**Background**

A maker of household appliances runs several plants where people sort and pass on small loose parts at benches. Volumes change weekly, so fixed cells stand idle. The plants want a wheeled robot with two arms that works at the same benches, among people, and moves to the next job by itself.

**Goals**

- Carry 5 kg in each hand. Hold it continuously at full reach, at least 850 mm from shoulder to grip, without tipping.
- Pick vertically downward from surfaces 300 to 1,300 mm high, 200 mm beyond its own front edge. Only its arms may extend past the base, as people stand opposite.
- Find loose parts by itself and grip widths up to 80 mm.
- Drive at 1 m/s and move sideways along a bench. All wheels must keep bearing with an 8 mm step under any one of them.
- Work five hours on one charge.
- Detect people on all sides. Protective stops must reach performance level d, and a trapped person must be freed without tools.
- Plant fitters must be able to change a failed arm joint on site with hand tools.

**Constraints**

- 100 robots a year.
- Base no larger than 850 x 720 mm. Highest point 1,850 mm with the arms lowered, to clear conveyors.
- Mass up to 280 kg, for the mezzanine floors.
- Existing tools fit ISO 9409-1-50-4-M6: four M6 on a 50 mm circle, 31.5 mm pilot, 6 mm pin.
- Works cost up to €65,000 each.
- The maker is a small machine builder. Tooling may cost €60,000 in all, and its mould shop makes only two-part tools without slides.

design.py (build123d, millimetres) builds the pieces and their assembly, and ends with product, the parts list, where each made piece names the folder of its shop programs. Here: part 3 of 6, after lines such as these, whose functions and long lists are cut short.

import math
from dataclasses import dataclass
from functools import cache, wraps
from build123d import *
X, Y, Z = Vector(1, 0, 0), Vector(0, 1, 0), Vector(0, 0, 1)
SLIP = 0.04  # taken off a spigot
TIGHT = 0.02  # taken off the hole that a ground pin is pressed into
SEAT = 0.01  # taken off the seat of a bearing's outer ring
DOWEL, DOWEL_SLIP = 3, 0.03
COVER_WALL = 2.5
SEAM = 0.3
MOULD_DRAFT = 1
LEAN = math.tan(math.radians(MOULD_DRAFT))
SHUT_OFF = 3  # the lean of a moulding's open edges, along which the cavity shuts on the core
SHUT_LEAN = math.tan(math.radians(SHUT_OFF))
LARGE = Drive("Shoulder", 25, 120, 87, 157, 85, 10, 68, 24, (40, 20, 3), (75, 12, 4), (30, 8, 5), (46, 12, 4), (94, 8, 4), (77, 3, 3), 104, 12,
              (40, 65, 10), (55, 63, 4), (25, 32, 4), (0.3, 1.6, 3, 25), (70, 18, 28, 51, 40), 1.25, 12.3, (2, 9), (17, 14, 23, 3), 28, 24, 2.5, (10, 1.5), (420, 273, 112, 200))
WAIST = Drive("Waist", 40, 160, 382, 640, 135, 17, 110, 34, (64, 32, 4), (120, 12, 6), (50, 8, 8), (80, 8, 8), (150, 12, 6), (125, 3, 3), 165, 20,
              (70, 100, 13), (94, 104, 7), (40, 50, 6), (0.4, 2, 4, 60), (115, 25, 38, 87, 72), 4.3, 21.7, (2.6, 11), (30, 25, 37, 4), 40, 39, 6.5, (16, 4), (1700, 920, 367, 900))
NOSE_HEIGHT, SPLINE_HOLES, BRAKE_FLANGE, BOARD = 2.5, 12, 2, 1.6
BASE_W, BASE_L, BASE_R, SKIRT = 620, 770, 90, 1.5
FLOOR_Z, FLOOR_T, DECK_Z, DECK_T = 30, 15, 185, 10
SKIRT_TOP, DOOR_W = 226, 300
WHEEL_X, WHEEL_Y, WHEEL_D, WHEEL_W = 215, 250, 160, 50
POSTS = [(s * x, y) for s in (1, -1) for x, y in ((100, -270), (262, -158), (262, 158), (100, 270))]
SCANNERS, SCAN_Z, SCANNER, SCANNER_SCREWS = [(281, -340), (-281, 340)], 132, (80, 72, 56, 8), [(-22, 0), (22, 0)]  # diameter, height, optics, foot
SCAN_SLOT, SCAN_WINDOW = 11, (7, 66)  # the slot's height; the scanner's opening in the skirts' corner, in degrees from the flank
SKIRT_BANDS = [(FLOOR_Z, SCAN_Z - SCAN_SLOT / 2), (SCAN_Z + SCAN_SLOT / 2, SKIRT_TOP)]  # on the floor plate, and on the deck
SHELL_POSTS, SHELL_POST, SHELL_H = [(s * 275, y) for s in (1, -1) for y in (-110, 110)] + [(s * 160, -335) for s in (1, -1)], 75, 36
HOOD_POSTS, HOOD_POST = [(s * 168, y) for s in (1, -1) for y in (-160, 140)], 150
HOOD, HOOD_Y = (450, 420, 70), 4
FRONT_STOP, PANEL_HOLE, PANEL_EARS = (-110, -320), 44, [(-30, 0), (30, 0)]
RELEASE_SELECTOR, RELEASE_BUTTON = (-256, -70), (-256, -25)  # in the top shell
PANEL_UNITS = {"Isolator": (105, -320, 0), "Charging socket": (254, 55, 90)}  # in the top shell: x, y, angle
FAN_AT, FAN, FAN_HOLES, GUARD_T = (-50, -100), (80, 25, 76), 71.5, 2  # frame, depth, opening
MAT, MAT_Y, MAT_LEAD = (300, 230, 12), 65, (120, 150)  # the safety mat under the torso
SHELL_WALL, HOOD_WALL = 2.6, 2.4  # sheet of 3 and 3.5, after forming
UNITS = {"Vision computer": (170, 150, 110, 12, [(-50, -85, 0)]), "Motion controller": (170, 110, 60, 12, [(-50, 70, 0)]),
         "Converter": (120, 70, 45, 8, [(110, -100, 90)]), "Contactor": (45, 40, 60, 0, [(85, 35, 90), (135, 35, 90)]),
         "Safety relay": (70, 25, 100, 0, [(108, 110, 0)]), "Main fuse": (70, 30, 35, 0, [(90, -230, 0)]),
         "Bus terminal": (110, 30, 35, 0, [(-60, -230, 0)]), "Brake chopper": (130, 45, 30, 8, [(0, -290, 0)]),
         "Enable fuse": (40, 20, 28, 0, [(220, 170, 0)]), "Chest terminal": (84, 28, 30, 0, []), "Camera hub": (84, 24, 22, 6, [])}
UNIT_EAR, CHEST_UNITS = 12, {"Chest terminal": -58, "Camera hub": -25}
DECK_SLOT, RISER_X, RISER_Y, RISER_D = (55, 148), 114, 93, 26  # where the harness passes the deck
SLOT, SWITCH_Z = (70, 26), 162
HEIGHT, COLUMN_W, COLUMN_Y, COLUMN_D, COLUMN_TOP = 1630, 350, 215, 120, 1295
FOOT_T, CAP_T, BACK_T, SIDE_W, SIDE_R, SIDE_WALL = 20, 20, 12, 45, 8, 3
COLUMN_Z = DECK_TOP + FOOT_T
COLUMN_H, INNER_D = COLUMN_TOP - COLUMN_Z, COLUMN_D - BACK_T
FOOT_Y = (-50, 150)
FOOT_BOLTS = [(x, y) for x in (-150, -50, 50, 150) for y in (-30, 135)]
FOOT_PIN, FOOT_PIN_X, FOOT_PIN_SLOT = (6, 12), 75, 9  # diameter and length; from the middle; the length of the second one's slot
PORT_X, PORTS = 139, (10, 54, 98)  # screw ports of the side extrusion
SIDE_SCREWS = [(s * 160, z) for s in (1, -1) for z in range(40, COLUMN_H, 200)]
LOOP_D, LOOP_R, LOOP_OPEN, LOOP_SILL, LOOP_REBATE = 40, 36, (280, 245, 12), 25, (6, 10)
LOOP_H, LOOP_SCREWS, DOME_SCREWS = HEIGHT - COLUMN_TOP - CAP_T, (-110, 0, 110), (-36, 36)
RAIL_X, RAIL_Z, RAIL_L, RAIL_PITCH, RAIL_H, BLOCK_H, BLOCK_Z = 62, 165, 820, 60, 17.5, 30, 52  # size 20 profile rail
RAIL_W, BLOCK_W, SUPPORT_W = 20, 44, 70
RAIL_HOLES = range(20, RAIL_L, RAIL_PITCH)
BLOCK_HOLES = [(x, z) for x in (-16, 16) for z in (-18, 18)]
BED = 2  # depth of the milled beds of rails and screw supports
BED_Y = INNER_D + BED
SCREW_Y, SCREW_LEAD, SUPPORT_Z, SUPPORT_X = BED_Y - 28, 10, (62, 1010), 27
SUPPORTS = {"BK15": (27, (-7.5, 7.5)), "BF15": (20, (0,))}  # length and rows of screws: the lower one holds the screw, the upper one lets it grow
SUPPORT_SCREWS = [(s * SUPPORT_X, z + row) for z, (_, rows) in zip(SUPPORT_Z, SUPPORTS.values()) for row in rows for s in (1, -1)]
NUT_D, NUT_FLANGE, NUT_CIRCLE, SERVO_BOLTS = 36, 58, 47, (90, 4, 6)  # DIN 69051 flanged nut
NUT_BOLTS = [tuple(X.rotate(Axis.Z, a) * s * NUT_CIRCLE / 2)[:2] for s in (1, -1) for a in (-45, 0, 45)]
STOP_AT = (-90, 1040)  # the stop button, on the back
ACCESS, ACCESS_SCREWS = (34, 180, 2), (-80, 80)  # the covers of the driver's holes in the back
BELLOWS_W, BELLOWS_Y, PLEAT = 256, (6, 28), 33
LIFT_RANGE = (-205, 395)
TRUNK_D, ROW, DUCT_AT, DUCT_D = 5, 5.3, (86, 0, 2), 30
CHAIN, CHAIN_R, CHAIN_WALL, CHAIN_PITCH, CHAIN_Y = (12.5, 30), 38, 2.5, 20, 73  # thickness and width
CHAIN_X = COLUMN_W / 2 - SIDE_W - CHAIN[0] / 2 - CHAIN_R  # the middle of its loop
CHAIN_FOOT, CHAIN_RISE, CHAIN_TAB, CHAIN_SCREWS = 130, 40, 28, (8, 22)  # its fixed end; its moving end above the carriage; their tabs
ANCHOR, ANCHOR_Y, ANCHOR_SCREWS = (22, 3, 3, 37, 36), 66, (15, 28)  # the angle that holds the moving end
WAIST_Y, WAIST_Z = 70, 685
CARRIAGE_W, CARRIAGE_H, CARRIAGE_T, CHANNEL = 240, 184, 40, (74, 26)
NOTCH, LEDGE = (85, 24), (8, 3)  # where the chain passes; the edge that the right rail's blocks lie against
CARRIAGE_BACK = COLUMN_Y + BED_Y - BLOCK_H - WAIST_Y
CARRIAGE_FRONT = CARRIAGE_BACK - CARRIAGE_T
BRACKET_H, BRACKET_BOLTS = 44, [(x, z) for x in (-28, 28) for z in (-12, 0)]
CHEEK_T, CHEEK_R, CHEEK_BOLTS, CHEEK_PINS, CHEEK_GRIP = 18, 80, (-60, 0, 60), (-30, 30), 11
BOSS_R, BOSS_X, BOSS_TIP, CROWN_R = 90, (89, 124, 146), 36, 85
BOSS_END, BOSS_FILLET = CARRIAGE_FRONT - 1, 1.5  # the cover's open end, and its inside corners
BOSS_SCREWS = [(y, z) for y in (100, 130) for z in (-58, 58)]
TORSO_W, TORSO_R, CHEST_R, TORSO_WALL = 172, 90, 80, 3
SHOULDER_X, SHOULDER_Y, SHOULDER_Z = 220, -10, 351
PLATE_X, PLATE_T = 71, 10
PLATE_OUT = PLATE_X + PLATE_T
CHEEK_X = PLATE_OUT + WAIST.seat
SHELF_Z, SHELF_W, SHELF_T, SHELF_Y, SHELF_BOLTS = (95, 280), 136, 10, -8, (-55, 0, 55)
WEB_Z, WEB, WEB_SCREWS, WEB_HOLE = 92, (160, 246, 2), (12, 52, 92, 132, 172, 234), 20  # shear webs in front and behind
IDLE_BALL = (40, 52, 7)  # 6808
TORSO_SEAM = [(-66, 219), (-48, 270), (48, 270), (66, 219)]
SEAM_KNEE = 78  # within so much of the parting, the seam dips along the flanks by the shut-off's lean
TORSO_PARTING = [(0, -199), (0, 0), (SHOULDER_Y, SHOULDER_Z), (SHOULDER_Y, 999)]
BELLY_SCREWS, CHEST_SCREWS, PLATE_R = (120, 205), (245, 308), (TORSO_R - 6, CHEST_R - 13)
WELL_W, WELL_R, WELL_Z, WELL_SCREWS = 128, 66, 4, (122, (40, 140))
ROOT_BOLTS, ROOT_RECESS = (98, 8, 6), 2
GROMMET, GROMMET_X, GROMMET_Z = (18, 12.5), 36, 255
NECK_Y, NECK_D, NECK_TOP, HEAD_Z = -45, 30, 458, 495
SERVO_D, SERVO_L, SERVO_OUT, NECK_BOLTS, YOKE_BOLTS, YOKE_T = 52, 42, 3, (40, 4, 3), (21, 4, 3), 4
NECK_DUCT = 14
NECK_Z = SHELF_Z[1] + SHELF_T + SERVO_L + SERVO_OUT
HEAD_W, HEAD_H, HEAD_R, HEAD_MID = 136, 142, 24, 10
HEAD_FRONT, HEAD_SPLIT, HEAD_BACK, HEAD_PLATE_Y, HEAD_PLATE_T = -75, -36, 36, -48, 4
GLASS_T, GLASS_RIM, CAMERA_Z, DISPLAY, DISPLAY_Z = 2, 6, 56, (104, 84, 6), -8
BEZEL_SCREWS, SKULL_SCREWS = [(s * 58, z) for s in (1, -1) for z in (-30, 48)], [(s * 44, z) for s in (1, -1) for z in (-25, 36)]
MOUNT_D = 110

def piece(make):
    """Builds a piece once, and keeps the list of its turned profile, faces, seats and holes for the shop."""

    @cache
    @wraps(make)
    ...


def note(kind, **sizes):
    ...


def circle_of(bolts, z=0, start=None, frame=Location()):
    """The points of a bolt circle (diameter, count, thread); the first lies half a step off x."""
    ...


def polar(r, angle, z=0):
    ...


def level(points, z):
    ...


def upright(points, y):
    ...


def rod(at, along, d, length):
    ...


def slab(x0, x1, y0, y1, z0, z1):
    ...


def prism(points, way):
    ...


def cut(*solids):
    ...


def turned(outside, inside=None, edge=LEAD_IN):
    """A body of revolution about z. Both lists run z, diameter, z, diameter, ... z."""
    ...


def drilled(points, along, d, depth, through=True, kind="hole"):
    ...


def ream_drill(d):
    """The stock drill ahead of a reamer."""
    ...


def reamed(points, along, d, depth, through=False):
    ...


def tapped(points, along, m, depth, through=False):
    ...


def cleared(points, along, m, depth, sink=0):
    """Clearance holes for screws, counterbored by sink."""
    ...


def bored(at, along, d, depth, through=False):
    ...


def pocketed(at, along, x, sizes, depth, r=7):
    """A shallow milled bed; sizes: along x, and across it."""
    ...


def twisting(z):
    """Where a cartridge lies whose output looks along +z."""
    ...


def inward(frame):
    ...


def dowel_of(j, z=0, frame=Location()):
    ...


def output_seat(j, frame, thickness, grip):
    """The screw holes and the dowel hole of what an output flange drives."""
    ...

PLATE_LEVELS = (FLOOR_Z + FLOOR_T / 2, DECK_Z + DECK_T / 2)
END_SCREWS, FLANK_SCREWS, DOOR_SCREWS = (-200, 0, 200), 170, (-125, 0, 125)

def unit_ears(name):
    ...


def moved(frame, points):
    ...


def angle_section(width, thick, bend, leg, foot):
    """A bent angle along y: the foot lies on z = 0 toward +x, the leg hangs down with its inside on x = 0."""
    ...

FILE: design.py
@piece
def make_hub_wheel():
    with BuildPart() as wheel:
        Cylinder(WHEEL_D / 2, WHEEL_W)
        fillet(wheel.edges().filter_by(GeomType.CIRCLE), 8)
        cut(rod((0, 0, 15), -Z, 112.1, WHEEL_W), rod((0, 0, WHEEL_W / 2), -Z, 120, 3))
    return wheel.part


@piece
def make_unit(name):
    long, wide, high, fins, _ = UNITS[name]
    with BuildPart() as unit:
        with BuildSketch():
            RectangleRounded(long, wide, 3)
        extrude(amount=high)
        add(slab(-long / 2 - UNIT_EAR, long / 2 + UNIT_EAR, 3 - wide / 2, wide / 2 - 3, 0, 2))
        if fins:
            with Locations((0, 0, high)), GridLocations(long / (fins + 1), 0, fins, 1):
                Box(0.7 * long / (fins + 1), wide, 0.4 * high, mode=Mode.SUBTRACT)
        else:
            add([rod((s * long / 4, 0, high), Z, 8, 6) for s in (1, -1)])  # terminals
        cleared(unit_ears(name), Z, 4, 2)
    return unit.part


@piece
def make_scanner():
    """It hangs under the deck, which its lead passes."""
    (d, high, optics, foot), eye = SCANNER, SCAN_Z - DECK_Z
    with BuildPart() as scanner:
        turned([-high, optics, eye - 10, optics - 4, eye + 10, optics, eye + 13, d, -foot, 14, DECK_T + 2])
        with BuildSketch():
            SlotCenterPoint((0, 0), SCANNER_SCREWS[0], 24)
        extrude(amount=-foot)
        tapped(level(SCANNER_SCREWS, 0), -Z, 5, 8)
    return scanner.part


SCANNER_OPENING = (DECK_Z - SCANNER[1] - 15, DECK_Z + 1)


@piece
def make_skirt(upper):
    """The band below the scanners' slot, or the one above it."""
    (low, high), z = SKIRT_BANDS[upper], PLATE_LEVELS[upper]
    with BuildPart() as skirt:
        with BuildSketch(Plane.XY.offset(low)):
            RectangleRounded(BASE_W, BASE_L, BASE_R)
            RectangleRounded(BASE_W - 2 * SKIRT, BASE_L - 2 * SKIRT, BASE_R - SKIRT, mode=Mode.SUBTRACT)
        extrude(amount=high - low)
        split(bisect_by=Plane.XZ.offset(DOOR_W / 2))
        corner = Vector(BASE_W / 2 - BASE_R, BASE_R - BASE_L / 2, SCANNER_OPENING[0])
        cut(prism([corner, *[corner + polar(2 * BASE_R, -a) for a in SCAN_WINDOW]], Z * (SCANNER_OPENING[1] - SCANNER_OPENING[0])))
        drilled([(x, -BASE_L / 2, z) for x in END_SCREWS], Y, 5, SKIRT)
        for s in (1, -1):
            drilled([(s * BASE_W / 2, -FLANK_SCREWS, z)], X * -s, 5, SKIRT)
    return skirt.part


@piece
def make_door(upper, switch=False):
    """Between the skirts: a vented panel below the slot; above it the battery's door on the left, the main switch's panel on the right."""
    low, high = SKIRT_BANDS[upper]
    with BuildPart() as door:
        with BuildSketch():
            with Locations((0, low)):
                RectangleRounded(DOOR_W - 2, high - low, 2, align=(Align.CENTER, Align.MIN))
            with Locations([(y, PLATE_LEVELS[upper]) for y in DOOR_SCREWS]):
                Circle(2.5, mode=Mode.SUBTRACT)
            if not upper:
                with Locations((0, (low + high) / 2)), GridLocations(12, 0, 15, 1):
                    SlotOverall(40, 4, rotation=90, mode=Mode.SUBTRACT)
            if switch:
                with Locations((0, SWITCH_Z)):
                    Circle(22.3 / 2, mode=Mode.SUBTRACT)  # IEC 60947-5-1, 22 mm operator
        extrude(amount=SKIRT)
    return door.part


@piece
def make_operator(kind):
    """A 22 mm operator (mushroom, knob or button) with its contact block; the panel's face is z = 0."""
    with BuildPart() as operator:
        turned([-44, 21, -14, 22, 0, 30, *([8, 20, 16, 40, 28] if kind == "mushroom" else [8])], edge=1)
        if kind == "button":
            cut(rod((0, 0, 6), Z, 22, 2))
        if kind == "knob":
            add(slab(-3, 3, -13, 13, 8, 22))
        note("stud", at=Vector(), along=-Z, d=22, depth=14)
    return operator.part


@piece
def make_operator_nut():
    with BuildPart() as nut:
        with BuildSketch():
            RegularPolygon(13.5, 6, major_radius=False)
        extrude(amount=-5)
        drilled([(0, 0, 0)], -Z, 22, 5, kind="tap")
    return nut.part


@piece
def make_panel_unit(key):
    """The battery's isolator with its key, or the charging socket under its cap; the panel's face is z = 0."""
    with BuildPart() as unit:
        turned([-40, PANEL_HOLE - 1, 0, PANEL_HOLE + 6, 5, *([24, 12] if key else [PANEL_HOLE, 16])], edge=1)
        with BuildSketch():
            SlotCenterPoint((0, 0), PANEL_EARS[0], 14)
        extrude(amount=8)
        if key:
            add(slab(-4, 4, -22, 22, 12, 30))
        tapped(level(PANEL_EARS, 0), Z, 4, 8, True)
    return unit.part


def panel_frame(name):
    x, y, angle = PANEL_UNITS[name]
    return Pos(x, y - SHELL_Y, SHELL_H) * Rot(0, 0, angle)


def fan_screws(z):
    return [(x * FAN_HOLES / 2, y * FAN_HOLES / 2, z) for x in (1, -1) for y in (1, -1)]


@piece
def make_fan():
    wide, deep, opening = FAN
    with BuildPart() as fan:
        with BuildSketch():
            RectangleRounded(wide, wide, 4)
            Circle(opening / 2, mode=Mode.SUBTRACT)
            Circle(opening / 4.5)
        extrude(amount=-deep)
        with Locations((0, 0, 1.5 - deep)), PolarLocations(0, 2, 45, 180):
            Box(opening + 2, 4, 3)
        with Locations((0, 0, 2 - deep / 2)), PolarLocations(opening / 3, 7):
            Box(21, 17, 1.2, rotation=(50, 0, 0))
        tapped(fan_screws(0), -Z, 4, deep, True)
    return fan.part


@piece
def make_fan_guard():
    wide, _, opening = FAN
    with BuildPart() as guard:
        with BuildSketch():
            RectangleRounded(wide, wide, 4)
            for r in range(opening // 2, 10, -6):
                Circle(r, mode=Mode.SUBTRACT)
                Circle(r - 4.5)
            with PolarLocations(0, 2, 45, 180):
                Rectangle(wide, 2)
        extrude(amount=GUARD_T)
        cleared(fan_screws(0), Z, 4, GUARD_T)
    return guard.part


@piece
def make_safety_mat():
    with BuildPart() as mat:
        with BuildSketch():
            RectangleRounded(*MAT[:2], 20)
        extrude(amount=MAT[2])
        chamfer(mat.edges().group_by(Axis.Z)[-1], 6)
    return mat.part


def dish(wide, long, corner, high, edge, wall=0):
    """The outside of a formed cover, with 6 degrees of draft; with wall, its inside."""
    lean = math.tan(math.radians(6))
    with BuildPart() as form:
        for z in (0, high - wall):
            with BuildSketch(Plane.XY.offset(z)):
                RectangleRounded(*(v - 2 * (wall + z * lean) for v in (wide, long)), corner - wall - z * lean)
        loft(ruled=True)
        fillet(form.edges().group_by(Axis.Z)[-1], edge - wall)
    return form.part


SHELL_Y = -22  # it ends with the column, and draws off to the front
SHELL = (BASE_W, BASE_L + 2 * SHELL_Y, BASE_R, SHELL_H, 24)
HOOD_FORM = (*HOOD, HOOD_POST - SHELL_POST - 1, 20)


def shell_opening():
    with BuildSketch() as opening:
        with Locations((0, -180 - SHELL_Y)):
            RectangleRounded(COLUMN_W + 6, BASE_L / 2 + 180, 8, align=(Align.CENTER, Align.MIN))
    return opening.sketch


@piece
def make_top_shell():
    with BuildPart() as shell:
        add(dish(*SHELL))
        cut(dish(*SHELL, SHELL_WALL))
        extrude(shell_opening(), amount=SHELL_H, mode=Mode.SUBTRACT)
        drilled([(x, y - SHELL_Y, SHELL_H) for x, y in SHELL_POSTS], -Z, 6.5, SHELL_WALL)
        drilled([(x, y - SHELL_Y, SHELL_H) for x, y in (FRONT_STOP, RELEASE_SELECTOR, RELEASE_BUTTON)], -Z, 22.5, SHELL_WALL)  # IEC 60947-5-1, 22 mm operator
        for at in map(panel_frame, PANEL_UNITS):
            drilled([at.position], -Z, PANEL_HOLE, SHELL_WALL + 1, kind="sink")
            cleared(moved(at, level(PANEL_EARS, 0)), -Z, 4, SHELL_WALL)
    return shell.part


FAN_FRAME = Pos(FAN_AT[0], FAN_AT[1] - HOOD_Y, HOOD_FORM[3])


def fan_opening():
    with BuildSketch(FAN_FRAME) as opening:
        Circle(FAN[2] / 2)
    return opening.sketch


@piece
def make_hood():
    with BuildPart() as hood:
        add(dish(*HOOD_FORM))
        cut(dish(*HOOD_FORM, HOOD_WALL))
        drilled([(x, y - HOOD_Y, HOOD_FORM[3]) for x, y in HOOD_POSTS], -Z, 6.5, HOOD_WALL)
        extrude(fan_opening(), amount=-HOOD_WALL, mode=Mode.SUBTRACT)
        cleared(moved(FAN_FRAME, fan_screws(0)), -Z, 4, HOOD_WALL)
        drilled([(MAT_LEAD[0], MAT_LEAD[1] - HOOD_Y, HOOD_FORM[3])], -Z, 10, HOOD_WALL)
        for s in (1, -1):  # the fan blows down on the computers; their warm air leaves here and over the skirt
            drilled([(s * HOOD[0] / 2, y, z) for y in range(-126, 127, 18) for z in (32, 50)], X * -s, 10, 10)
    return hood.part


# ---------------------------------------------------------------- column, from the middle of its lower front edge

LIFT_Z = WAIST_Z - COLUMN_Z
CHEEK_SCREWS = [(s * (CHEEK_X + CHEEK_T / 2), z) for s in (1, -1) for z in CHEEK_BOLTS]
ACCESS_X = [s * (CHEEK_X + CHEEK_T / 2) for s in (1, -1)]
FOOT_PORTS, CAP_PORTS = [[(s * PORT_X, y) for s in (1, -1) for y in ports] for ports in (PORTS, PORTS[1:])]
FOOT_PINS = [(s * FOOT_PIN_X, BACK_T / 2) for s in (1, -1)]  # in the back
CAP_DUCT = (-122, LOOP_D + 6)


@piece
def make_column_foot():
    with BuildPart() as foot:
        with BuildSketch():
            with Locations((0, FOOT_Y[0])):
                RectangleRounded(COLUMN_W, FOOT_Y[1] - FOOT_Y[0], 10, align=(Align.CENTER, Align.MIN))
        extrude(amount=-FOOT_T)
        cleared(level(FOOT_BOLTS, 0), -Z, 10, FOOT_T, 10)
        cleared(level(FOOT_PORTS, -FOOT_T), Z, 8, FOOT_T, 9)
        bored((0, SCREW_Y, -FOOT_T), Z, 70, FOOT_T, True)  # 80 mm servo flange: pilot 70, holes on 90
        tapped(circle_of(SERVO_BOLTS, -FOOT_T, frame=Pos(0, SCREW_Y)), Z, 6, 14)
        slip, y = FOOT_PIN[0] + DOWEL_SLIP, INNER_D + BACK_T / 2
        reamed([(FOOT_PIN_X, y, -FOOT_T)], Z, slip, FOOT_T, True)
        pocketed((-FOOT_PIN_X, y, 0), -Z, X, (FOOT_PIN_SLOT, slip), FOOT_PIN[1] / 2 + 1, 2.5)
        drilled([(x, y - COLUMN_Y, 0) for x, y in POSTS if y > COLUMN_Y], -Z, 18, FOOT_T)
        for s in (1, -1):
            bored((s * RISER_X, RISER_Y, -FOOT_T), Z, RISER_D, FOOT_T, True)
    return foot.part

@piece
def make_column_back():
    """Rails and screw supports lie in beds that are milled in one set-up, each against one wall of its bed"""
    with BuildPart() as back:
        add(slab(-COLUMN_W / 2, COLUMN_W / 2, 0, BACK_T, 0, COLUMN_H))
        for s in (1, -1):
            pocketed((s * (RAIL_X - 2), 0, RAIL_Z + RAIL_L / 2), Y, X, (RAIL_W + 4, RAIL_L + 16), BED)
        for z, (long, _) in zip(SUPPORT_Z, SUPPORTS.values()):
            pocketed((2, 0, z), Y, X, (SUPPORT_W + 4, long + 16), BED)
        tapped([(s * RAIL_X, BED, RAIL_Z + z) for s in (1, -1) for z in RAIL_HOLES], Y, 5, BACK_T - BED, True)
        tapped(upright(SUPPORT_SCREWS, BED), Y, 6, BACK_T - BED, True)
        tapped([(x + s * 12, 0, z) for x, z in STOP_BLOCKS for s in (1, -1)], Y, 6, BACK_T, True)
        cleared(upright(SIDE_SCREWS, BACK_T), -Y, 6, BACK_T, 6.4)
        seat, deep = FOOT_PIN[0] - TIGHT, FOOT_PIN[1] / 2
        reamed(level(FOOT_PINS, 0), Z, seat, deep)
        cut(*[rod(Vector(p), Z, seat, 1) for p in level(FOOT_PINS, deep)])  # the reamer's run-out
        cut(*[Solid.make_cone(ream_drill(seat) / 2, 0, 0.3 * ream_drill(seat), Plane(p)) for p in level(FOOT_PINS, deep + 1)])  # the drill's point
        drilled([(x, 0, LIFT_Z + z) for x, z in CHEEK_SCREWS], Y, 18, BACK_T)  # for the driver
        tapped([(x, BACK_T, LIFT_Z + z) for x in ACCESS_X for z in ACCESS_SCREWS], -Y, 4, BACK_T, True)
        bored((STOP_AT[0], 0, STOP_AT[1]), Y, 22.3, BACK_T, True)  # IEC 60947-5-1, 22 mm operator
        bored((STOP_AT[0], 0, STOP_AT[1]), Y, 48, BACK_T - 4)
    return back.part


@piece
def make_access_cover():
    """A fixed guard: it keeps fingers out of the carriage's way"""
    with BuildPart() as cover:
        with BuildSketch():
            RectangleRounded(*ACCESS[:2], 6)
        extrude(amount=ACCESS[2])
        cleared([(0, z, 0) for z in ACCESS_SCREWS], Z, 4, ACCESS[2])
    return cover.part


CHAIN_ENDS = {1: CHAIN_FOOT, -1: LIFT_Z + CARRIAGE_H / 2 + CHAIN_RISE}  # on the column's side, and on the carriage
CHAIN_CREST = CHAIN_ENDS[-1] + LIFT_RANGE[1] / 2 + 8  # the centre of its bend
CHAIN_STIFF = {1: CHAIN_CREST + LIFT_RANGE[0] / 2, -1: CHAIN_CREST - LIFT_RANGE[1] / 2}  # up to here its legs never bend


def chain_screws(s, depth):
    """In the tab at the chain's fixed (1) or moving (-1) end."""
    return [(CHAIN_X + s * (CHAIN_R + CHAIN[0] / 2 - depth), PORTS[1] if s > 0 else ANCHOR_Y, CHAIN_ENDS[s] - z) for z in CHAIN_SCREWS]


@piece
def make_energy_chain(s):
    """The standing run (1) or the moving end (-1), with its tab."""
    (thick, wide), wall, low, high = CHAIN, CHAIN_WALL, CHAIN_ENDS[s], CHAIN_STIFF[s]
    (x0, y, _), (x1, _, _) = chain_screws(s, 0)[0], chain_screws(s, wall)[0]
    with BuildPart() as chain:
        with BuildSketch(Pos(CHAIN_X + s * CHAIN_R, CHAIN_Y, low)):
            Rectangle(thick, wide)
            Rectangle(thick - 2 * wall, wide - 2 * wall, mode=Mode.SUBTRACT)
        extrude(amount=high - low)
        for z in range(round(low) + CHAIN_PITCH, round(high) - CHAIN_PITCH, CHAIN_PITCH):
            cut(slab(CHAIN_X, CHAIN_X + CHAIN_R, CHAIN_Y + wall - wide / 2, CHAIN_Y - wall + wide / 2, z, z + CHAIN_PITCH / 2))
        add(slab(*sorted((x0, x1)), y - 7, CHAIN_Y + wide / 2, low - CHAIN_TAB, low))
        cleared(chain_screws(s, wall), X * s, 4, wall)
    return chain.part


def side_section():
    """Outline and hollow of the column's side extrusion, with three screw ports along its inner wall."""
    x0, x1, w = COLUMN_W / 2 - SIDE_W, COLUMN_W / 2, SIDE_WALL
    with BuildSketch() as profile:
        Polygon((x0, 0), (x1, 0), (x1, INNER_D), (x0, INNER_D), align=None)
        fillet(profile.vertices().sort_by_distance((x1, 0, 0))[0], SIDE_R)
        port = PORT_X + 8
        Polygon((port, w), (x1 - w - 4, w), (x1 - w, w + 4), (x1 - w, INNER_D - 11), (port, INNER_D - 11), (port, PORTS[2] - 8), (x0 + w, PORTS[2] - 8),
                (x0 + w, PORTS[1] + 8), (port, PORTS[1] + 8), (port, PORTS[1] - 8), (x0 + w, PORTS[1] - 8), (x0 + w, PORTS[0] + 8), (port, PORTS[0] + 8), align=None, mode=Mode.SUBTRACT)
    return profile.sketch


@piece
def make_column_side():
    with BuildPart() as side:
        extrude(side_section(), amount=COLUMN_H)
        tapped([(PORT_X, y, 0) for y in PORTS], Z, 8, 17)
        tapped([(PORT_X, y, COLUMN_H) for y in PORTS], -Z, 8, 17)
        tapped([(x, INNER_D, z) for x, z in SIDE_SCREWS if x > 0], -Y, 6, 11, True)
        tapped(chain_screws(1, 0), X, 4, 9)
    return side.part


@piece
def make_column_cap():
    with BuildPart() as cap:
        with BuildSketch() as outline:
            Rectangle(COLUMN_W, COLUMN_D, align=(Align.CENTER, Align.MIN))
            fillet(outline.vertices().group_by(Axis.Y)[0], SIDE_R)
        extrude(amount=CAP_T)
        cleared(level(CAP_PORTS, CAP_T), -Z, 8, CAP_T, 9)
        cleared([(x, LOOP_D / 2, 0) for x in LOOP_SCREWS], Z, 8, CAP_T, 9)
        drilled([(*CAP_DUCT, CAP_T)], -Z, 10, CAP_T)
    return cap.part


@piece
def make_top_loop():
    """Lies on its back: z points to the front, y up."""
    wide, high, corner = LOOP_OPEN
    with BuildPart() as loop:
        with BuildSketch() as outline:
            Rectangle(COLUMN_W, LOOP_H, align=(Align.CENTER, Align.MIN))
            fillet(outline.vertices().group_by(Axis.Y)[-1], LOOP_R)
        extrude(amount=LOOP_D)
        fillet([e for e in loop.edges().group_by(Axis.Z)[-1] if e.center().Y > 1], SIDE_R)
        for grow, z in ((0, 0), (LOOP_REBATE[0], LOOP_D - LOOP_REBATE[1])):
            with BuildSketch(Plane.XY.offset(z)):
                with Locations((0, LOOP_SILL + high / 2 + grow / 2)):
                    RectangleRounded(wide + 2 * grow, high + 2 * grow, corner + grow / 2)
            extrude(amount=LOOP_D, mode=Mode.SUBTRACT)
        tapped([(x, 0, LOOP_D / 2) for x in LOOP_SCREWS], Y, 8, 16)
        cleared([(x, LOOP_H, 15) for x in DOME_SCREWS], -Y, 5, LOOP_H - LOOP_SILL - high, 12)
    return loop.part


@piece
def make_dome_camera():
    with BuildPart() as camera:
        with BuildSketch() as foot:
            RectangleRounded(90, 44, 6)
        extrude(amount=-17)
        with Locations((0, 0, -19)):
            Sphere(21)
        split(bisect_by=Plane.XY, keep=Keep.BOTTOM)
        with BuildSketch():  # its lip stands in the loop's rebate
            add(foot.sketch)
            split(bisect_by=Plane.XZ.offset(15 + SEAM))
        extrude(amount=9 - SEAM)
        tapped([(x, 0, 0) for x in DOME_SCREWS], -Z, 5, 9)
    return camera.part


@piece
def make_rail():
    with BuildPart() as rail:
        add(slab(-RAIL_W / 2, RAIL_W / 2, -RAIL_H, 0, 0, RAIL_L))
        cut(*[slab(s * 10 - 2, s * 10 + 2, -12, -7, 0, RAIL_L) for s in (1, -1)])
        cleared([(0, -RAIL_H, z) for z in RAIL_HOLES], Y, 5, RAIL_H, 8.5)
    return rail.part


@piece
def make_rail_block():
    with BuildPart() as block:
        add(slab(-BLOCK_W / 2, BLOCK_W / 2, -BLOCK_H, -4.6, -38.5, 38.5))
        cut(slab(-10.03, 10.03, -RAIL_H - 0.03, -11.97, -40, 40), slab(-8.03, 8.03, -12, -7, -40, 40), slab(-10.03, 10.03, -7.03, 0, -40, 40))
        tapped(upright(BLOCK_HOLES, -BLOCK_H), Y, 5, 7)
    return block.part


@piece
def make_ball_screw():
    low, high = SUPPORT_Z
    with BuildPart() as screw:
        turned([20, 12, low - 14, 15, low + 13.5, 20, high - 10, 15, high + 10])
    return screw.part


@piece
def make_ball_nut():
    with BuildPart() as nut:
        turned([-10, NUT_FLANGE, 0, NUT_D - SLIP, 42], [-10, 20.05, 42])
        add(slab(-30, 30, -22, 22, -10, 42), mode=Mode.INTERSECT)
        cleared(level(NUT_BOLTS, -10), Z, 6, 10)
    return nut.part


@piece
def make_screw_support(kind):
    """Its foot lies on y = 0."""
    long, rows = SUPPORTS[kind]
    with BuildPart() as support:
        add(slab(-SUPPORT_W / 2, SUPPORT_W / 2, -38, 0, -long / 2, long / 2))
        add(slab(-20, 20, -48, 0, -long / 2, long / 2))
        cut(rod((0, SCREW_Y - BED_Y, -long / 2), Z, 24.05, long))
        cleared([(s * SUPPORT_X, -38, z) for s in (1, -1) for z in rows], Y, 6, 38, 8)
    return support.part


@piece
def make_lift_motor():
    with BuildPart() as motor:
        with BuildSketch():
            RectangleRounded(80, 80, 6)
        extrude(amount=-8)
        with BuildSketch() as frame:
            Rectangle(80, 80)
            chamfer(frame.vertices(), 25)
        extrude(amount=-142)
        turned([0, 70 - SLIP, 3], edge=0)
        cut(rod((0, 0, -30), Z, 19.1, 33))
        cleared(circle_of(SERVO_BOLTS), -Z, 6, 8)
    return motor.part


@piece
def make_shaft_coupling():
    with BuildPart() as coupling:
        turned([-8, 40, 44], [-8, 19, 17, 12, 44])
    return coupling.part


BUFFER, STOP_H = (20, 15), 20
STOP_BLOCKS = [(-100, LIFT_Z + end + s * (CARRIAGE_H / 2 + BUFFER[1] + STOP_H / 2)) for end, s in zip(LIFT_RANGE, (-1, 1))]
BUFFER_Y = BED - BLOCK_H - 13


@piece
def make_stop_block():
    with BuildPart() as block:
        add(slab(-20, 20, -54, 0, -STOP_H / 2, STOP_H / 2))
        cleared([(s * 12, -54, 0) for s in (1, -1)], Y, 6, 54, 24)
        tapped([(0, BUFFER_Y, STOP_H / 2)], -Z, 6, 12)
    return block.part


@piece
def make_buffer():
    with BuildPart() as buffer:
        turned([-10, 6, 0, *BUFFER])
        note("stud", at=Vector(), along=-Z, d=6, depth=10)
    return buffer.part


SILL_T, SILL_SCREWS = 2, (-70, 70)


@piece
def make_bellows(s):
    """Above the carriage (1) or below it (-1), with a flat frame at each end."""
    length = (COLUMN_H - LIFT_Z if s > 0 else LIFT_Z) - CARRIAGE_H / 2 - SILL_T
    folds = 2 * round(length / PLEAT) if s > 0 else 40
    zigzag = [(BELLOWS_Y[1 - k % 2], 1 + (length - 2) * k / folds) for k in range(folds + 1)]
    with BuildPart() as bellows:
        with BuildSketch(Plane.YZ):
            Polygon(*zigzag, *[(y + 1, z) for y, z in zigzag[::-1]], align=None)
        extrude(amount=BELLOWS_W / 2, both=True)
        add([slab(-BELLOWS_W / 2, BELLOWS_W / 2, BELLOWS_Y[0], BELLOWS_Y[1] + 2, z, z + 1.5) for z in (0, length - 1.5)])
    return bellows.part


# ---------------------------------------------------------------- carriage and torso, about the waist's axis

CARRIAGE_SCREWS = [(sx * RAIL_X + x, sz * BLOCK_Z + z) for sx in (1, -1) for sz in (1, -1) for x, z in BLOCK_HOLES]
NUT_Y = COLUMN_Y + SCREW_Y - WAIST_Y - CARRIAGE_BACK + CHANNEL[1]  # from the channel's floor to the screw


@piece
def make_carriage():
    """Its front face is y = 0."""
    edge = -RAIL_X - BLOCK_W / 2
    with BuildPart() as carriage:
        add(slab(-CARRIAGE_W / 2, CARRIAGE_W / 2, 0, CARRIAGE_T, -CARRIAGE_H / 2, CARRIAGE_H / 2))
        add(slab(edge - LEDGE[0], edge, 0, CARRIAGE_T + LEDGE[1], -CARRIAGE_H / 2, CARRIAGE_H / 2))
        cut(slab(-CHANNEL[0] / 2, CHANNEL[0] / 2, CARRIAGE_T - CHANNEL[1], CARRIAGE_T, -CARRIAGE_H, CARRIAGE_H))
        cut(slab(NOTCH[0], CARRIAGE_W, CARRIAGE_T - NOTCH[1], CARRIAGE_T, -CARRIAGE_H, CARRIAGE_H))
        cleared(upright(CARRIAGE_SCREWS, 0), Y, 5, CARRIAGE_T, 26)
        for x, z in CHEEK_SCREWS:
            thick = CARRIAGE_T - NOTCH[1] * (x > NOTCH[0])
            cleared([(x, thick, z)], -Y, 8, thick, thick - CHEEK_GRIP)
        cleared(upright(BRACKET_BOLTS, 0), Y, 6, CARRIAGE_T - CHANNEL[1])
        bored(DUCT_AT, Y, DUCT_D, CARRIAGE_T, True)
        reamed([(CHEEK_X + CHEEK_T / 2, 0, z) for z in CHEEK_PINS], Y, 6 - TIGHT, CARRIAGE_T - NOTCH[1], True)
        tapped(moved(Pos(0, BLOCK_H + CARRIAGE_T - BED_Y, -LIFT_Z) * anchor_frame(), [(x, 0, ANCHOR[1]) for x in ANCHOR_SCREWS]), -Z, 4, 9)
        for s in (1, -1):
            tapped([(x, 7, s * CARRIAGE_H / 2) for x in SILL_SCREWS], Z * -s, 4, 10)
    return carriage.part


def anchor_frame():
    """The chain's anchor stands upside down on the carriage."""
    return Pos(CHAIN_X - CHAIN_R - CHAIN[0] / 2, ANCHOR_Y, LIFT_Z + CARRIAGE_H / 2 + ANCHOR[1]) * Rot(180, 0, 0)


@piece
def make_chain_anchor():
    with BuildPart() as anchor:
        angle_section(*ANCHOR)
        cleared([(x, 0, ANCHOR[1]) for x in ANCHOR_SCREWS], -Z, 4, ANCHOR[1])
        tapped(moved(anchor_frame().inverse(), chain_screws(-1, -ANCHOR[1])), X, 4, ANCHOR[1], True)
    return anchor.part


@piece
def make_nut_bracket():
    with BuildPart() as bracket:
        add(slab(-35, 35, -NUT_Y, 24, -BRACKET_H / 2, BRACKET_H / 2))
        bored((0, 0, -BRACKET_H / 2), Z, NUT_D, BRACKET_H, True)
        tapped(level(NUT_BOLTS, -BRACKET_H / 2), Z, 6, 12)
        tapped(upright(BRACKET_BOLTS, -NUT_Y), Y, 6, 12.5)
    return bracket.part


@piece
def make_bellows_sill():
    front = COLUMN_Y + BELLOWS_Y[0] - WAIST_Y - CARRIAGE_FRONT
    with BuildPart() as sill:
        with BuildSketch():
            with Locations((0, front)):
                RectangleRounded(BELLOWS_W, 13 - front, 2, align=(Align.CENTER, Align.MIN))
        extrude(amount=SILL_T)
        cleared([(x, 7, 0) for x in SILL_SCREWS], Z, 4, SILL_T)
    return sill.part


def cheek_outline(r, end):
    with BuildSketch() as outline:
        Circle(r)
        Rectangle(2 * r, end, align=(Align.CENTER, Align.MIN))
    return outline.sketch


@piece
def make_waist_cheek():
    """z points outward along the waist's axis, y to the column."""
    with BuildPart() as cheek:
        extrude(cheek_outline(CHEEK_R, CARRIAGE_FRONT), amount=CHEEK_T)
        bored((0, 0, 0), Z, WAIST.nose, CHEEK_T, True)
        output_seat(WAIST, twisting(0), CHEEK_T, 9)
        tapped([(x, CARRIAGE_FRONT, CHEEK_T / 2) for x in CHEEK_BOLTS], -Y, 8, 17)
        reamed([(x, CARRIAGE_FRONT, CHEEK_T / 2) for x in CHEEK_PINS], -Y, 6 + DOWEL_SLIP, 7)
        tapped([(x, y, CHEEK_T) for y, x in BOSS_SCREWS], -Z, 4, 9)
        with BuildSketch():
            with Locations((0, 107)):
                RectangleRounded(76, 98, 14)
        extrude(amount=CHEEK_T, mode=Mode.SUBTRACT)
    return cheek.part


def crown(wall):
    _, outer, tip = (x - CHEEK_X - wall for x in BOSS_X)
    with BuildPart() as dome:
        with BuildSketch(Plane.XZ):
            with BuildLine():
                ThreePointArc((CROWN_R - wall, outer), (64, outer + 13), (BOSS_TIP, tip))
                Polyline((BOSS_TIP, tip), (0, tip), (0, outer), (CROWN_R - wall, outer))
            make_face()
        revolve(axis=Axis.Z)
    return dome.part


def cheek_room():
    inner, outer, _ = (x - CHEEK_X for x in BOSS_X)
    with BuildPart() as room:
        extrude(Pos(0, 0, inner) * cheek_outline(BOSS_R - TORSO_WALL, CARRIAGE_FRONT + 30), amount=outer - inner - TORSO_WALL, taper=MOULD_DRAFT)
        fillet([e for e in room.edges().group_by(Axis.Z)[-1] if e.center().Y < BOSS_END], BOSS_FILLET)
        add(crown(TORSO_WALL))
    return room.part


def cheek_end():
    """What lies beyond the leaning ends of the cover's side walls, up to the underside of its roof."""
    rim, roof = BOSS_X[0] - CHEEK_X, BOSS_X[1] - CHEEK_X - TORSO_WALL
    end, low = BOSS_END - (roof - rim) * LEAN, rim - 1
    return prism(across([(end - (roof - low) * SHUT_LEAN, low), (end, roof), (end + 40, roof), (end + 40, low)], -150), X * 300)


@piece
def make_cheek_cover():
    inner, outer, tip = (x - CHEEK_X for x in BOSS_X)
    with BuildPart() as cover:
        extrude(Pos(0, 0, inner) * cheek_outline(BOSS_R, BOSS_END), amount=outer - inner, taper=MOULD_DRAFT)
        fillet([e for e in cover.edges().group_by(Axis.Z)[-1] if e.center().Y < CARRIAGE_FRONT - 3], 3)
        add(crown(0))
        fillet([e for e in cover.edges().filter_by(GeomType.CIRCLE) if abs(e.radius - CROWN_R) < 0.01], BOSS_FILLET)
        cut(cheek_room())
        cut(cheek_end())
        cut(rod((0, 0, tip), -Z, 2 * BOSS_TIP - 8, 1) - rod((0, 0, tip), -Z, 2 * BOSS_TIP - 14, 1))
        add([Solid.make_cone(6.4, 6.6, outer - CHEEK_T - 1, Plane((x, y, CHEEK_T))) for y, x in BOSS_SCREWS])
        drilled([(x, y, outer) for y, x in BOSS_SCREWS], -Z, 8.4, outer - CHEEK_T - 3)
        cleared([(x, y, outer) for y, x in BOSS_SCREWS], -Z, 4, outer - CHEEK_T)
    return cover.part


@piece
def make_waist_axle():
    j, end = WAIST, WAIST.seat + IDLE_BALL[2]
    with BuildPart() as axle:
        turned([-NOSE_HEIGHT, j.nose - SLIP, 0, j.seal[0], 12, IDLE_BALL[0] + 4, j.seat, IDLE_BALL[0], end], [-NOSE_HEIGHT, j.nose - 10, end])
        tapped(circle_of(j.out, 0, 0), Z, j.out[2], 12, True)
        reamed(dowel_of(j), Z, DOWEL - TIGHT, 12, True)
    return axle.part


def well_screws():
    return [(SHOULDER_Y + WELL_SCREWS[0] / 2 * math.cos(math.radians(a)), SHOULDER_Z + WELL_SCREWS[0] / 2 * math.sin(math.radians(a))) for a in WELL_SCREWS[1]]


def across(points, x):
    return [(x, y, z) for y, z in points]


def cheek_frame(s):
    return Location(Plane((s * CHEEK_X, 0, 0), x_dir=Z * -s, z_dir=X * s))


def shoulder_frame(s, x):
    return Location(Plane((s * x, SHOULDER_Y, SHOULDER_Z), x_dir=-Z, z_dir=X * s))


SHELF_SCREWS = [(SHELF_Y + y, z + SHELF_T / 2) for z in SHELF_Z for y in SHELF_BOLTS]


def web_frame(s):
    """On the chest plates' front (-1) or rear (1) edges: z points outward, y up."""
    low, high = Vector(0, s * PLATE_R[0], 0), Vector(0, SHOULDER_Y + s * PLATE_R[1], SHOULDER_Z)
    return Plane(low + (high - low) * WEB_Z / SHOULDER_Z, x_dir=X * -s, z_dir=(X * -s).cross(high - low)).location


def web_screws(z):
    return [(s * (PLATE_X + PLATE_T / 2), y, z) for s in (1, -1) for y in WEB_SCREWS]


def web_holes(z):
    return [(s * GROMMET_X, GROMMET_Z - WEB_Z, z) for s in (1, -1)]


@piece
def make_chest_web():
    """With the two chest plates, the two webs make a closed box"""
    with BuildPart() as web:
        with BuildSketch():
            RectangleRounded(*WEB[:2], 4, align=(Align.CENTER, Align.MIN))
        extrude(amount=WEB[2])
        cleared(web_screws(0), Z, 4, WEB[2])
        drilled(web_holes(0), Z, WEB_HOLE, WEB[2])
    return web.part


@piece
def make_chest_plate(s):
    """The left one carries the waist's cartridge, the right one a ball bearing"""
    (low, high), out = PLATE_R, s * PLATE_OUT
    with BuildPart() as plate:
        with BuildSketch(Plane.YZ.offset(s * PLATE_X)):
            with BuildLine():
                ThreePointArc((-low, 0), (0, -low), (low, 0))
                ThreePointArc((SHOULDER_Y + high, SHOULDER_Z), (SHOULDER_Y, SHOULDER_Z + high), (SHOULDER_Y - high, SHOULDER_Z))
                Line((low, 0), (SHOULDER_Y + high, SHOULDER_Z))
                Line((-low, 0), (SHOULDER_Y - high, SHOULDER_Z))
            make_face()
            with Locations((SHELF_Y, 192)):
                RectangleRounded(92, 140, 20, mode=Mode.SUBTRACT)
        extrude(amount=PLATE_T, dir=X * s)
        if s > 0:
            bored((out, 0, 0), -X, WAIST.spigot, PLATE_T, True)
            tapped(circle_of(WAIST.mount, WAIST.seat, frame=cheek_frame(s) * twisting(0)), -X, WAIST.mount[2], PLATE_T, True)
        else:
            bored((out, 0, 0), X, IDLE_BALL[1] - 3, PLATE_T, True)
            bored((out, 0, 0), X, IDLE_BALL[1] - SEAT, IDLE_BALL[2] + 0.5)
        bored((out, SHOULDER_Y, SHOULDER_Z), X * -s, LARGE.spigot, PLATE_T, True)
        bored((out, SHOULDER_Y, SHOULDER_Z), X * -s, MOUNT_D, ROOT_RECESS)
        cleared(circle_of(ROOT_BOLTS, frame=shoulder_frame(s, PLATE_OUT)), X * -s, ROOT_BOLTS[2], PLATE_T)
        cleared(across(SHELF_SCREWS, out), X * -s, 5, PLATE_T, 5)
        cleared(across(well_screws(), out), X * -s, 3, PLATE_T, 4)
        tapped([(out, y, z) for front in (True, False) for upper in (True, False) for y, z in cover_screws(front, upper)], X * -s, 4, PLATE_T, True)
        for edge in map(web_frame, (1, -1)):
            tapped([p for p in moved(edge, web_screws(0)) if s * p.X > 0], -inward(edge), 4, 9.5)
    return plate.part


@piece
def make_chest_shelf():
    with BuildPart() as shelf:
        Box(2 * PLATE_X, SHELF_W, SHELF_T, align=(Align.CENTER, Align.CENTER, Align.MIN))
        with BuildSketch():
            with Locations((0, 26)):
                RectangleRounded(90, 56, 12)
        extrude(amount=SHELF_T, mode=Mode.SUBTRACT)
        cleared(circle_of(NECK_BOLTS, SHELF_T, frame=Pos(0, NECK_Y - SHELF_Y)), -Z, 3, SHELF_T)
        drilled([(0, NECK_Y - SHELF_Y, SHELF_T)], -Z, NECK_DUCT, SHELF_T)
        tapped([(x, y - SHELF_Y, SHELF_T) for name, y in CHEST_UNITS.items() for x, _, _ in unit_ears(name)], -Z, 4, SHELF_T, True)
        for s in (1, -1):
            tapped([(s * PLATE_X, y, SHELF_T / 2) for y in SHELF_BOLTS], X * -s, 5, 13)
    return shelf.part


@cache
def torso_body(wall):
    """Crisp at the waist, soft at the shoulders; round about both axes."""
    ends = []
    for y, z, r, edge in ((0, 0, TORSO_R, 5), (SHOULDER_Y, SHOULDER_Z, CHEST_R, 14)):
        with BuildSketch(Plane.XY.offset(z)) as end:
            wide, deep = TORSO_W / 2 - wall, r - wall
            half = [(wide - deep * LEAN, -deep), (wide, 0), (wide - deep * LEAN, deep)]
            Polygon(*[(s * u, y + s * v) for s in (1, -1) for u, v in half], align=None)
            fillet([v for v in end.vertices() if abs(v.Y - y) > 1], edge - wall)
        ends.append(end.sketch.face())
    drums = [Solid.revolve((f & slab(-99, 99, -200, f.center().Y, -1, 999)).face(), 180, Axis(f.center(), X * s)) for f, s in zip(ends, (1, -1))]
    return Solid.make_loft([f.outer_wire() for f in ends], ruled=True).fuse(*drums)


def strip_outline(grow):
    """The dark strip under the chest."""
    (x0, z0), (x1, z1) = TORSO_SEAM[3], TORSO_SEAM[2]
    half = [(x1 - 1, z1 - 6), (x0 - 2, z0), (x0 + 3, z0), (x1 + 4, z1 + 6)]
    with BuildSketch(Plane.XZ) as strip:
        Polygon(*half, *[(-x, z) for x, z in half[::-1]], align=None)
        fillet([v for v in strip.vertices() if v.Y > z0 + 10], 8)
        if grow:
            offset(amount=grow)
    return strip.sketch


def grommet_frame(s):
    """On the torso's back, where a wrist camera's cable comes out"""
    slope = (TORSO_R - SHOULDER_Y - CHEST_R) / SHOULDER_Z
    return Plane((s * GROMMET_X, TORSO_R - slope * GROMMET_Z, GROMMET_Z), x_dir=X, z_dir=(0, 1, slope)).location


@piece
def make_grommet():
    with BuildPart() as grommet:
        turned([-5, GROMMET[0], 0, GROMMET[0] + 6, 3], [-5, GROMMET[1], 3])
    return grommet.part


def cover_boss(k, y, z, s):
    """A screw's seat on the chest plate; it runs on to the front or back wall, so that it draws."""
    return rod((k * PLATE_OUT, y, z), X * k, 9, 4) + prism(across([(y, z - 4.5), (y + s * 30, z - 5), (y + s * 30, z + 5), (y, z + 4.5)], k * PLATE_OUT), X * k * 4)


def cover_screws(front, upper):
    """Along the chest plates' edges."""
    s = -1 if front else 1
    return [(round(s * (PLATE_R[0] - 6) + (SHOULDER_Y + s * (PLATE_R[1] - PLATE_R[0])) * z / SHOULDER_Z), z) for z in (CHEST_SCREWS if upper else BELLY_SCREWS)]


def flank_seam(s, gap):
    """The seam between chest and belly on a flank, from the parting to its knee: y, z. s: -1 in front, 1 behind."""
    high = TORSO_SEAM[0][1] + gap
    low = high - SEAM_KNEE * SHUT_LEAN
    y = SHOULDER_Y * low / SHOULDER_Z
    return [(y, low), (y + s * SEAM_KNEE, high)]


def waist_opening():
    """Round the waist's bearing housing; its edge runs into the parting at the shut-off's lean."""
    r = WAIST.rim / 2 + 1
    y, z, _ = polar(r, 90 - SHUT_OFF)
    tip = r * r / z
    with BuildSketch(Plane.YZ, mode=Mode.PRIVATE) as outline:
        with BuildLine():
            for s in (1, -1):
                ThreePointArc((s * y, z), (s * r, 0), (s * y, -z))
                Polyline((y, s * z), (0, s * tip), (-y, s * z))
        make_face()
    return Solid.extrude((Pos(-150, 0, 0) * outline.sketch).face(), X * 300)


def torso_cover(front, upper):
    """A quarter of the torso's skin. In front, the seam between chest and belly runs behind the strip."""
    seam = [(-99, TORSO_SEAM[0][1]), *(TORSO_SEAM if front else []), (99, TORSO_SEAM[0][1])]
    gap, s = SEAM * (1 if upper else -1) / 2, -1 if front else 1
    dip, knee = flank_seam(s, gap)
    chest = prism(upright([(x, z + gap) for x, z in seam] + [(99, 999), (-99, 999)], -200), Y * 400) + prism(across([dip, knee, flank_seam(-s, gap)[1]], -99), X * 198)
    screws = cover_screws(front, upper)
    room = torso_body(TORSO_WALL) - [cover_boss(k, y, z, s) for k in (1, -1) for y, z in screws]
    if front:
        room -= extrude(Pos(0, 5 - TORSO_R, 0) * strip_outline(3), amount=9, dir=-Y, mode=Mode.PRIVATE)
    add(torso_body(0) - room)
    add(chest, mode=Mode.INTERSECT if upper else Mode.SUBTRACT)
    add(prism(across([(v + s * SEAM / 2, z) for v, z in TORSO_PARTING] + [(s * 200, 999), (s * 200, -199)], -99), X * 198), mode=Mode.INTERSECT)
    cut(rod((-99, SHOULDER_Y, SHOULDER_Z), X, MOUNT_D + 1, 198) if upper else waist_opening())
    if upper:
        with BuildSketch(Plane.XZ) as well:
            with Locations((0, SHOULDER_Z + WELL_Z)):
                RectangleRounded(WELL_W, 200, 14, align=(Align.CENTER, Align.MIN))
        extrude(well.sketch, amount=200, both=True, mode=Mode.SUBTRACT)
    if front:
        extrude(Pos(0, 3 - TORSO_R, 0) * strip_outline(0.3), amount=9, dir=-Y, mode=Mode.SUBTRACT)
    elif upper:
        for k in (1, -1):
            drilled(moved(grommet_frame(k), [(0, 0, 0.5)]), -inward(grommet_frame(k)), GROMMET[0], TORSO_WALL + 1)


@piece
def make_torso_skin(front, upper):
    with BuildPart() as skin:
        torso_cover(front, upper)
    return skin.part


@piece
def make_torso_cover(front, upper):
    with BuildPart() as cover:
        add(make_torso_skin(front, upper))
        for k in (1, -1):
            screws = across(cover_screws(front, upper), k * TORSO_W / 2)
            drilled(screws, X * -k, 8.5, TORSO_W / 2 - PLATE_OUT - 2, False, "sink")
            cleared(screws, X * -k, 4, TORSO_W / 2 - PLATE_OUT)
    return cover.part


@piece
def make_chest_strip():
    with BuildPart() as strip:
        extrude(strip_outline(0), amount=2, dir=-Y)
    return strip.part


@piece
def make_neck_well():
    """The black saddle between the shoulders, about the shoulder axis."""
    half = PLATE_X
    with BuildPart() as well:
        add(rod((-half, 0, 0), X, 2 * WELL_R, 2 * half))
        add([rod((s * half, 0, 0), X * -s, 2 * (CHEST_R - TORSO_WALL) - 1, half - WELL_W / 2) for s in (1, -1)])
        add(rod((-half, 0, 0), X, 2 * (CHEST_R - TORSO_WALL) - 1, 2 * half) & slab(-99, 99, -99, 99, 0, WELL_Z))
        cut(rod((-half, 0, 0), X, 2 * (WELL_R - COVER_WALL), 2 * half), slab(-99, 99, -99, 99, -99, WELL_Z - COVER_WALL))
        for s in (1, -1):
            spots = [(s * half, y - SHOULDER_Y, z - SHOULDER_Z) for y, z in well_screws()]
            add([rod(p, X * -s, 8, 12) for p in spots])
            drilled(spots, X * -s, 2.3, 12)
        cut(rod((0, NECK_Y - SHOULDER_Y, 0), Z, NECK_D + 3, 99))
    return well.part


# ---------------------------------------------------------------- neck and head

SERVO_X = -22  # the rear face of the head's pitch actuator
YOKE = (48, YOKE_T, YOKE_T, HEAD_Z - NECK_TOP - YOKE_T + 22, NECK_D / 2 - SERVO_X)
HEAD_ARM_X, HEAD_ARM_T, HEAD_ARM_SCREWS = SERVO_X + SERVO_L + SERVO_OUT, 8, (-14, 14)


@piece
def make_neck_servo_case():
    with BuildPart() as case:
        turned([0, SERVO_D, SERVO_L], [0, 10, SERVO_L - 6, SERVO_D - 3.9, SERVO_L])
        tapped(circle_of(NECK_BOLTS), Z, 3, 8)
    return case.part


@piece
def make_neck_servo_output():
    with BuildPart() as output:
        turned([SERVO_L - 6, SERVO_D - 4, SERVO_L + SERVO_OUT], [SERVO_L - 6, 10, SERVO_L + SERVO_OUT])
        tapped(circle_of(NECK_BOLTS, SERVO_L + SERVO_OUT), -Z, 3, 7)
    return output.part


@piece
def make_neck():
    high = NECK_TOP - NECK_Z
    with BuildPart() as neck:
        turned([0, SERVO_D - 4, 4, NECK_D, high], [0, 13, high])
        cleared(circle_of(NECK_BOLTS), Z, 3, 4)
        tapped(circle_of(YOKE_BOLTS, high), -Z, 3, 8)
    return neck.part


def yoke_frame():
    """From the head's pitch axis to the yoke, which stands upside down."""
    return Pos(SERVO_X, 0, NECK_TOP + YOKE_T - HEAD_Z) * Rot(180, 0, 0)


@piece
def make_neck_yoke():
    with BuildPart() as yoke:
        angle_section(*YOKE)
        cleared(circle_of(YOKE_BOLTS, YOKE_T, frame=Pos(-SERVO_X, 0)), -Z, 3, YOKE_T)
        drilled([(-SERVO_X, 0, YOKE_T)], -Z, NECK_DUCT, YOKE_T)
        cleared(circle_of(NECK_BOLTS, frame=Pos(-YOKE_T, 0, 22 - YOKE[3]) * Rot(0, 90, 0)), X, 3, YOKE_T)
    return yoke.part


@piece
def make_head_arm():
    """z points along the pitch axis, y to the face."""
    with BuildPart() as arm:
        extrude(cheek_outline(SERVO_D / 2 - 1, -HEAD_PLATE_Y - HEAD_PLATE_T), amount=HEAD_ARM_T)
        cleared(circle_of(NECK_BOLTS, HEAD_ARM_T), -Z, 3, HEAD_ARM_T, 4)
        drilled([(0, 0, HEAD_ARM_T)], -Z, 14, HEAD_ARM_T)
        tapped([(x, -HEAD_PLATE_Y - HEAD_PLATE_T, HEAD_ARM_T / 2) for x in HEAD_ARM_SCREWS], -Y, 4, 10)
    return arm.part


DEPTH_SCREWS = [(s * 22.5, CAMERA_Z) for s in (1, -1)]


@piece
def make_head_plate():
    with BuildPart() as plate:
        with BuildSketch():
            with Locations((0, 12)):
                RectangleRounded(HEAD_W - 9, 102, 8)
            with Locations((-10, 2)):
                RectangleRounded(44, 50, 8, mode=Mode.SUBTRACT)
        extrude(amount=HEAD_PLATE_T)
        cleared(level(BEZEL_SCREWS + DEPTH_SCREWS, HEAD_PLATE_T), -Z, 3, HEAD_PLATE_T)
        cleared([(HEAD_ARM_X + HEAD_ARM_T / 2, z, HEAD_PLATE_T) for z in HEAD_ARM_SCREWS], -Z, 4, HEAD_PLATE_T)
        tapped(level(SKULL_SCREWS, HEAD_PLATE_T), -Z, 3, HEAD_PLATE_T, True)
    return plate.part

def face_outline(inset_by, y):
    with BuildSketch(Plane.XZ.offset(-y)) as face:
        with Locations((0, HEAD_MID)):
            RectangleRounded(HEAD_W - 2 * inset_by, HEAD_H - 2 * inset_by, HEAD_R - inset_by)
    return face.sketch


@cache
def head_body(wall):
    with BuildPart() as head:
        front = HEAD_FRONT + (wall + GLASS_T) * bool(wall)
        extrude(face_outline(wall, front), amount=HEAD_BACK - wall - front, dir=Y)
        fillet(head.edges().group_by(Axis.Y)[-1], HEAD_R - 2 - wall)
        fillet(head.edges().group_by(Axis.Y)[0], 4.5 - wall)
    return head.part


def camera_slot(y):
    with BuildSketch(Plane.XZ.offset(-y)) as slot:
        with Locations((0, CAMERA_Z)):
            SlotOverall(100, 26)
    return slot.sketch


def neck_slot():
    with BuildSketch(Plane.XY.offset(-36)) as slot:
        with Locations((0, 1)):
            SlotOverall(100, NECK_D + 4, rotation=90)
    extrude(slot.sketch, amount=-30, mode=Mode.SUBTRACT)


@piece
def make_head_bezel():
    with BuildPart() as bezel:
        add(head_body(0))
        cut(head_body(COVER_WALL) - [rod(p, -Y, 8, 40) for p in upright(BEZEL_SCREWS, HEAD_PLATE_Y)])
        split(bisect_by=Plane.XZ.offset(-HEAD_SPLIT))
        extrude(face_outline(GLASS_RIM - 0.3, HEAD_FRONT), amount=GLASS_T, dir=Y, mode=Mode.SUBTRACT)
        extrude(camera_slot(HEAD_FRONT), amount=GLASS_T + COVER_WALL, dir=Y, mode=Mode.SUBTRACT)
        cut(slab(4 - DISPLAY[0] / 2, DISPLAY[0] / 2 - 4, HEAD_FRONT, HEAD_FRONT + 5, DISPLAY_Z + 4 - DISPLAY[1] / 2, DISPLAY_Z + DISPLAY[1] / 2 - 4))
        drilled(upright(BEZEL_SCREWS, HEAD_PLATE_Y), -Y, 2.3, 12)
        neck_slot()
    return bezel.part


@piece
def make_head_shell():
    seat = HEAD_PLATE_Y + HEAD_PLATE_T
    with BuildPart() as shell:
        add(head_body(0))
        cut(head_body(COVER_WALL) - [rod(p, Y, 11, 99) for p in upright(SKULL_SCREWS, seat)])
        split(bisect_by=Plane.XZ.offset(-HEAD_SPLIT - SEAM), keep=Keep.BOTTOM)
        add([rod(p, Y, 11, 12) for p in upright(SKULL_SCREWS, seat)])
        drilled(upright(SKULL_SCREWS, seat + 4), Y, 7, 99)
        cleared(upright(SKULL_SCREWS, seat), Y, 3, 4)
        neck_slot()
        with BuildSketch(Plane.XZ.offset(-HEAD_BACK)):  # vents
            with Locations((0, 20)), GridLocations(0, 8, 1, 6):
                SlotOverall(56, 3)
        extrude(amount=4, mode=Mode.SUBTRACT)
    return shell.part


@piece
def make_face_window():
    with BuildPart() as window:
        extrude(face_outline(GLASS_RIM, 0), amount=GLASS_T, dir=-Y)
        extrude(camera_slot(0), amount=GLASS_T, dir=-Y, mode=Mode.SUBTRACT)
    return window.part


@piece
def make_depth_camera():
    with BuildPart() as camera:
        with BuildSketch():
            SlotOverall(90, 25)
        extrude(amount=25)
        drilled([(x, 0, 25) for x in (-32, -17, 11, 32)], -Z, 9, 1)
        tapped([(x, 0, 0) for x, _ in DEPTH_SCREWS], Z, 3, 5)
    return camera.part


@piece
def make_display():
    with BuildPart() as display:
        Box(*DISPLAY, align=(Align.CENTER, Align.CENTER, Align.MAX))
    return display.part


# ---------------------------------------------------------------- putting it together

SILVER, GREY, BLACK, ANODISED = "#c3c7cc paint", "#9aa1b0 paint", "#121214 paint", "#17171a anodised"
ALU, HARD_ALU, CAST, STEEL, SHEET_ALU = "aluminium 6061-T6", "aluminium 7075-T6", "aluminium A356", "mild steel S235", "aluminium 5052-H32"
SEALED_BALLS = "thin section ball bearing with two contact seals, width selected to 0.02,"
PIECES, SHAPES, COPIES = {}, {}, {}
BODIES, JOINS, JOINTS, COUPLES, MOTORS, CABLES, TOOLS, STOPS = {"base": []}, [], [], [], [], [], [], []


def numbers(v):
    return [round(c, 4) for c in v]
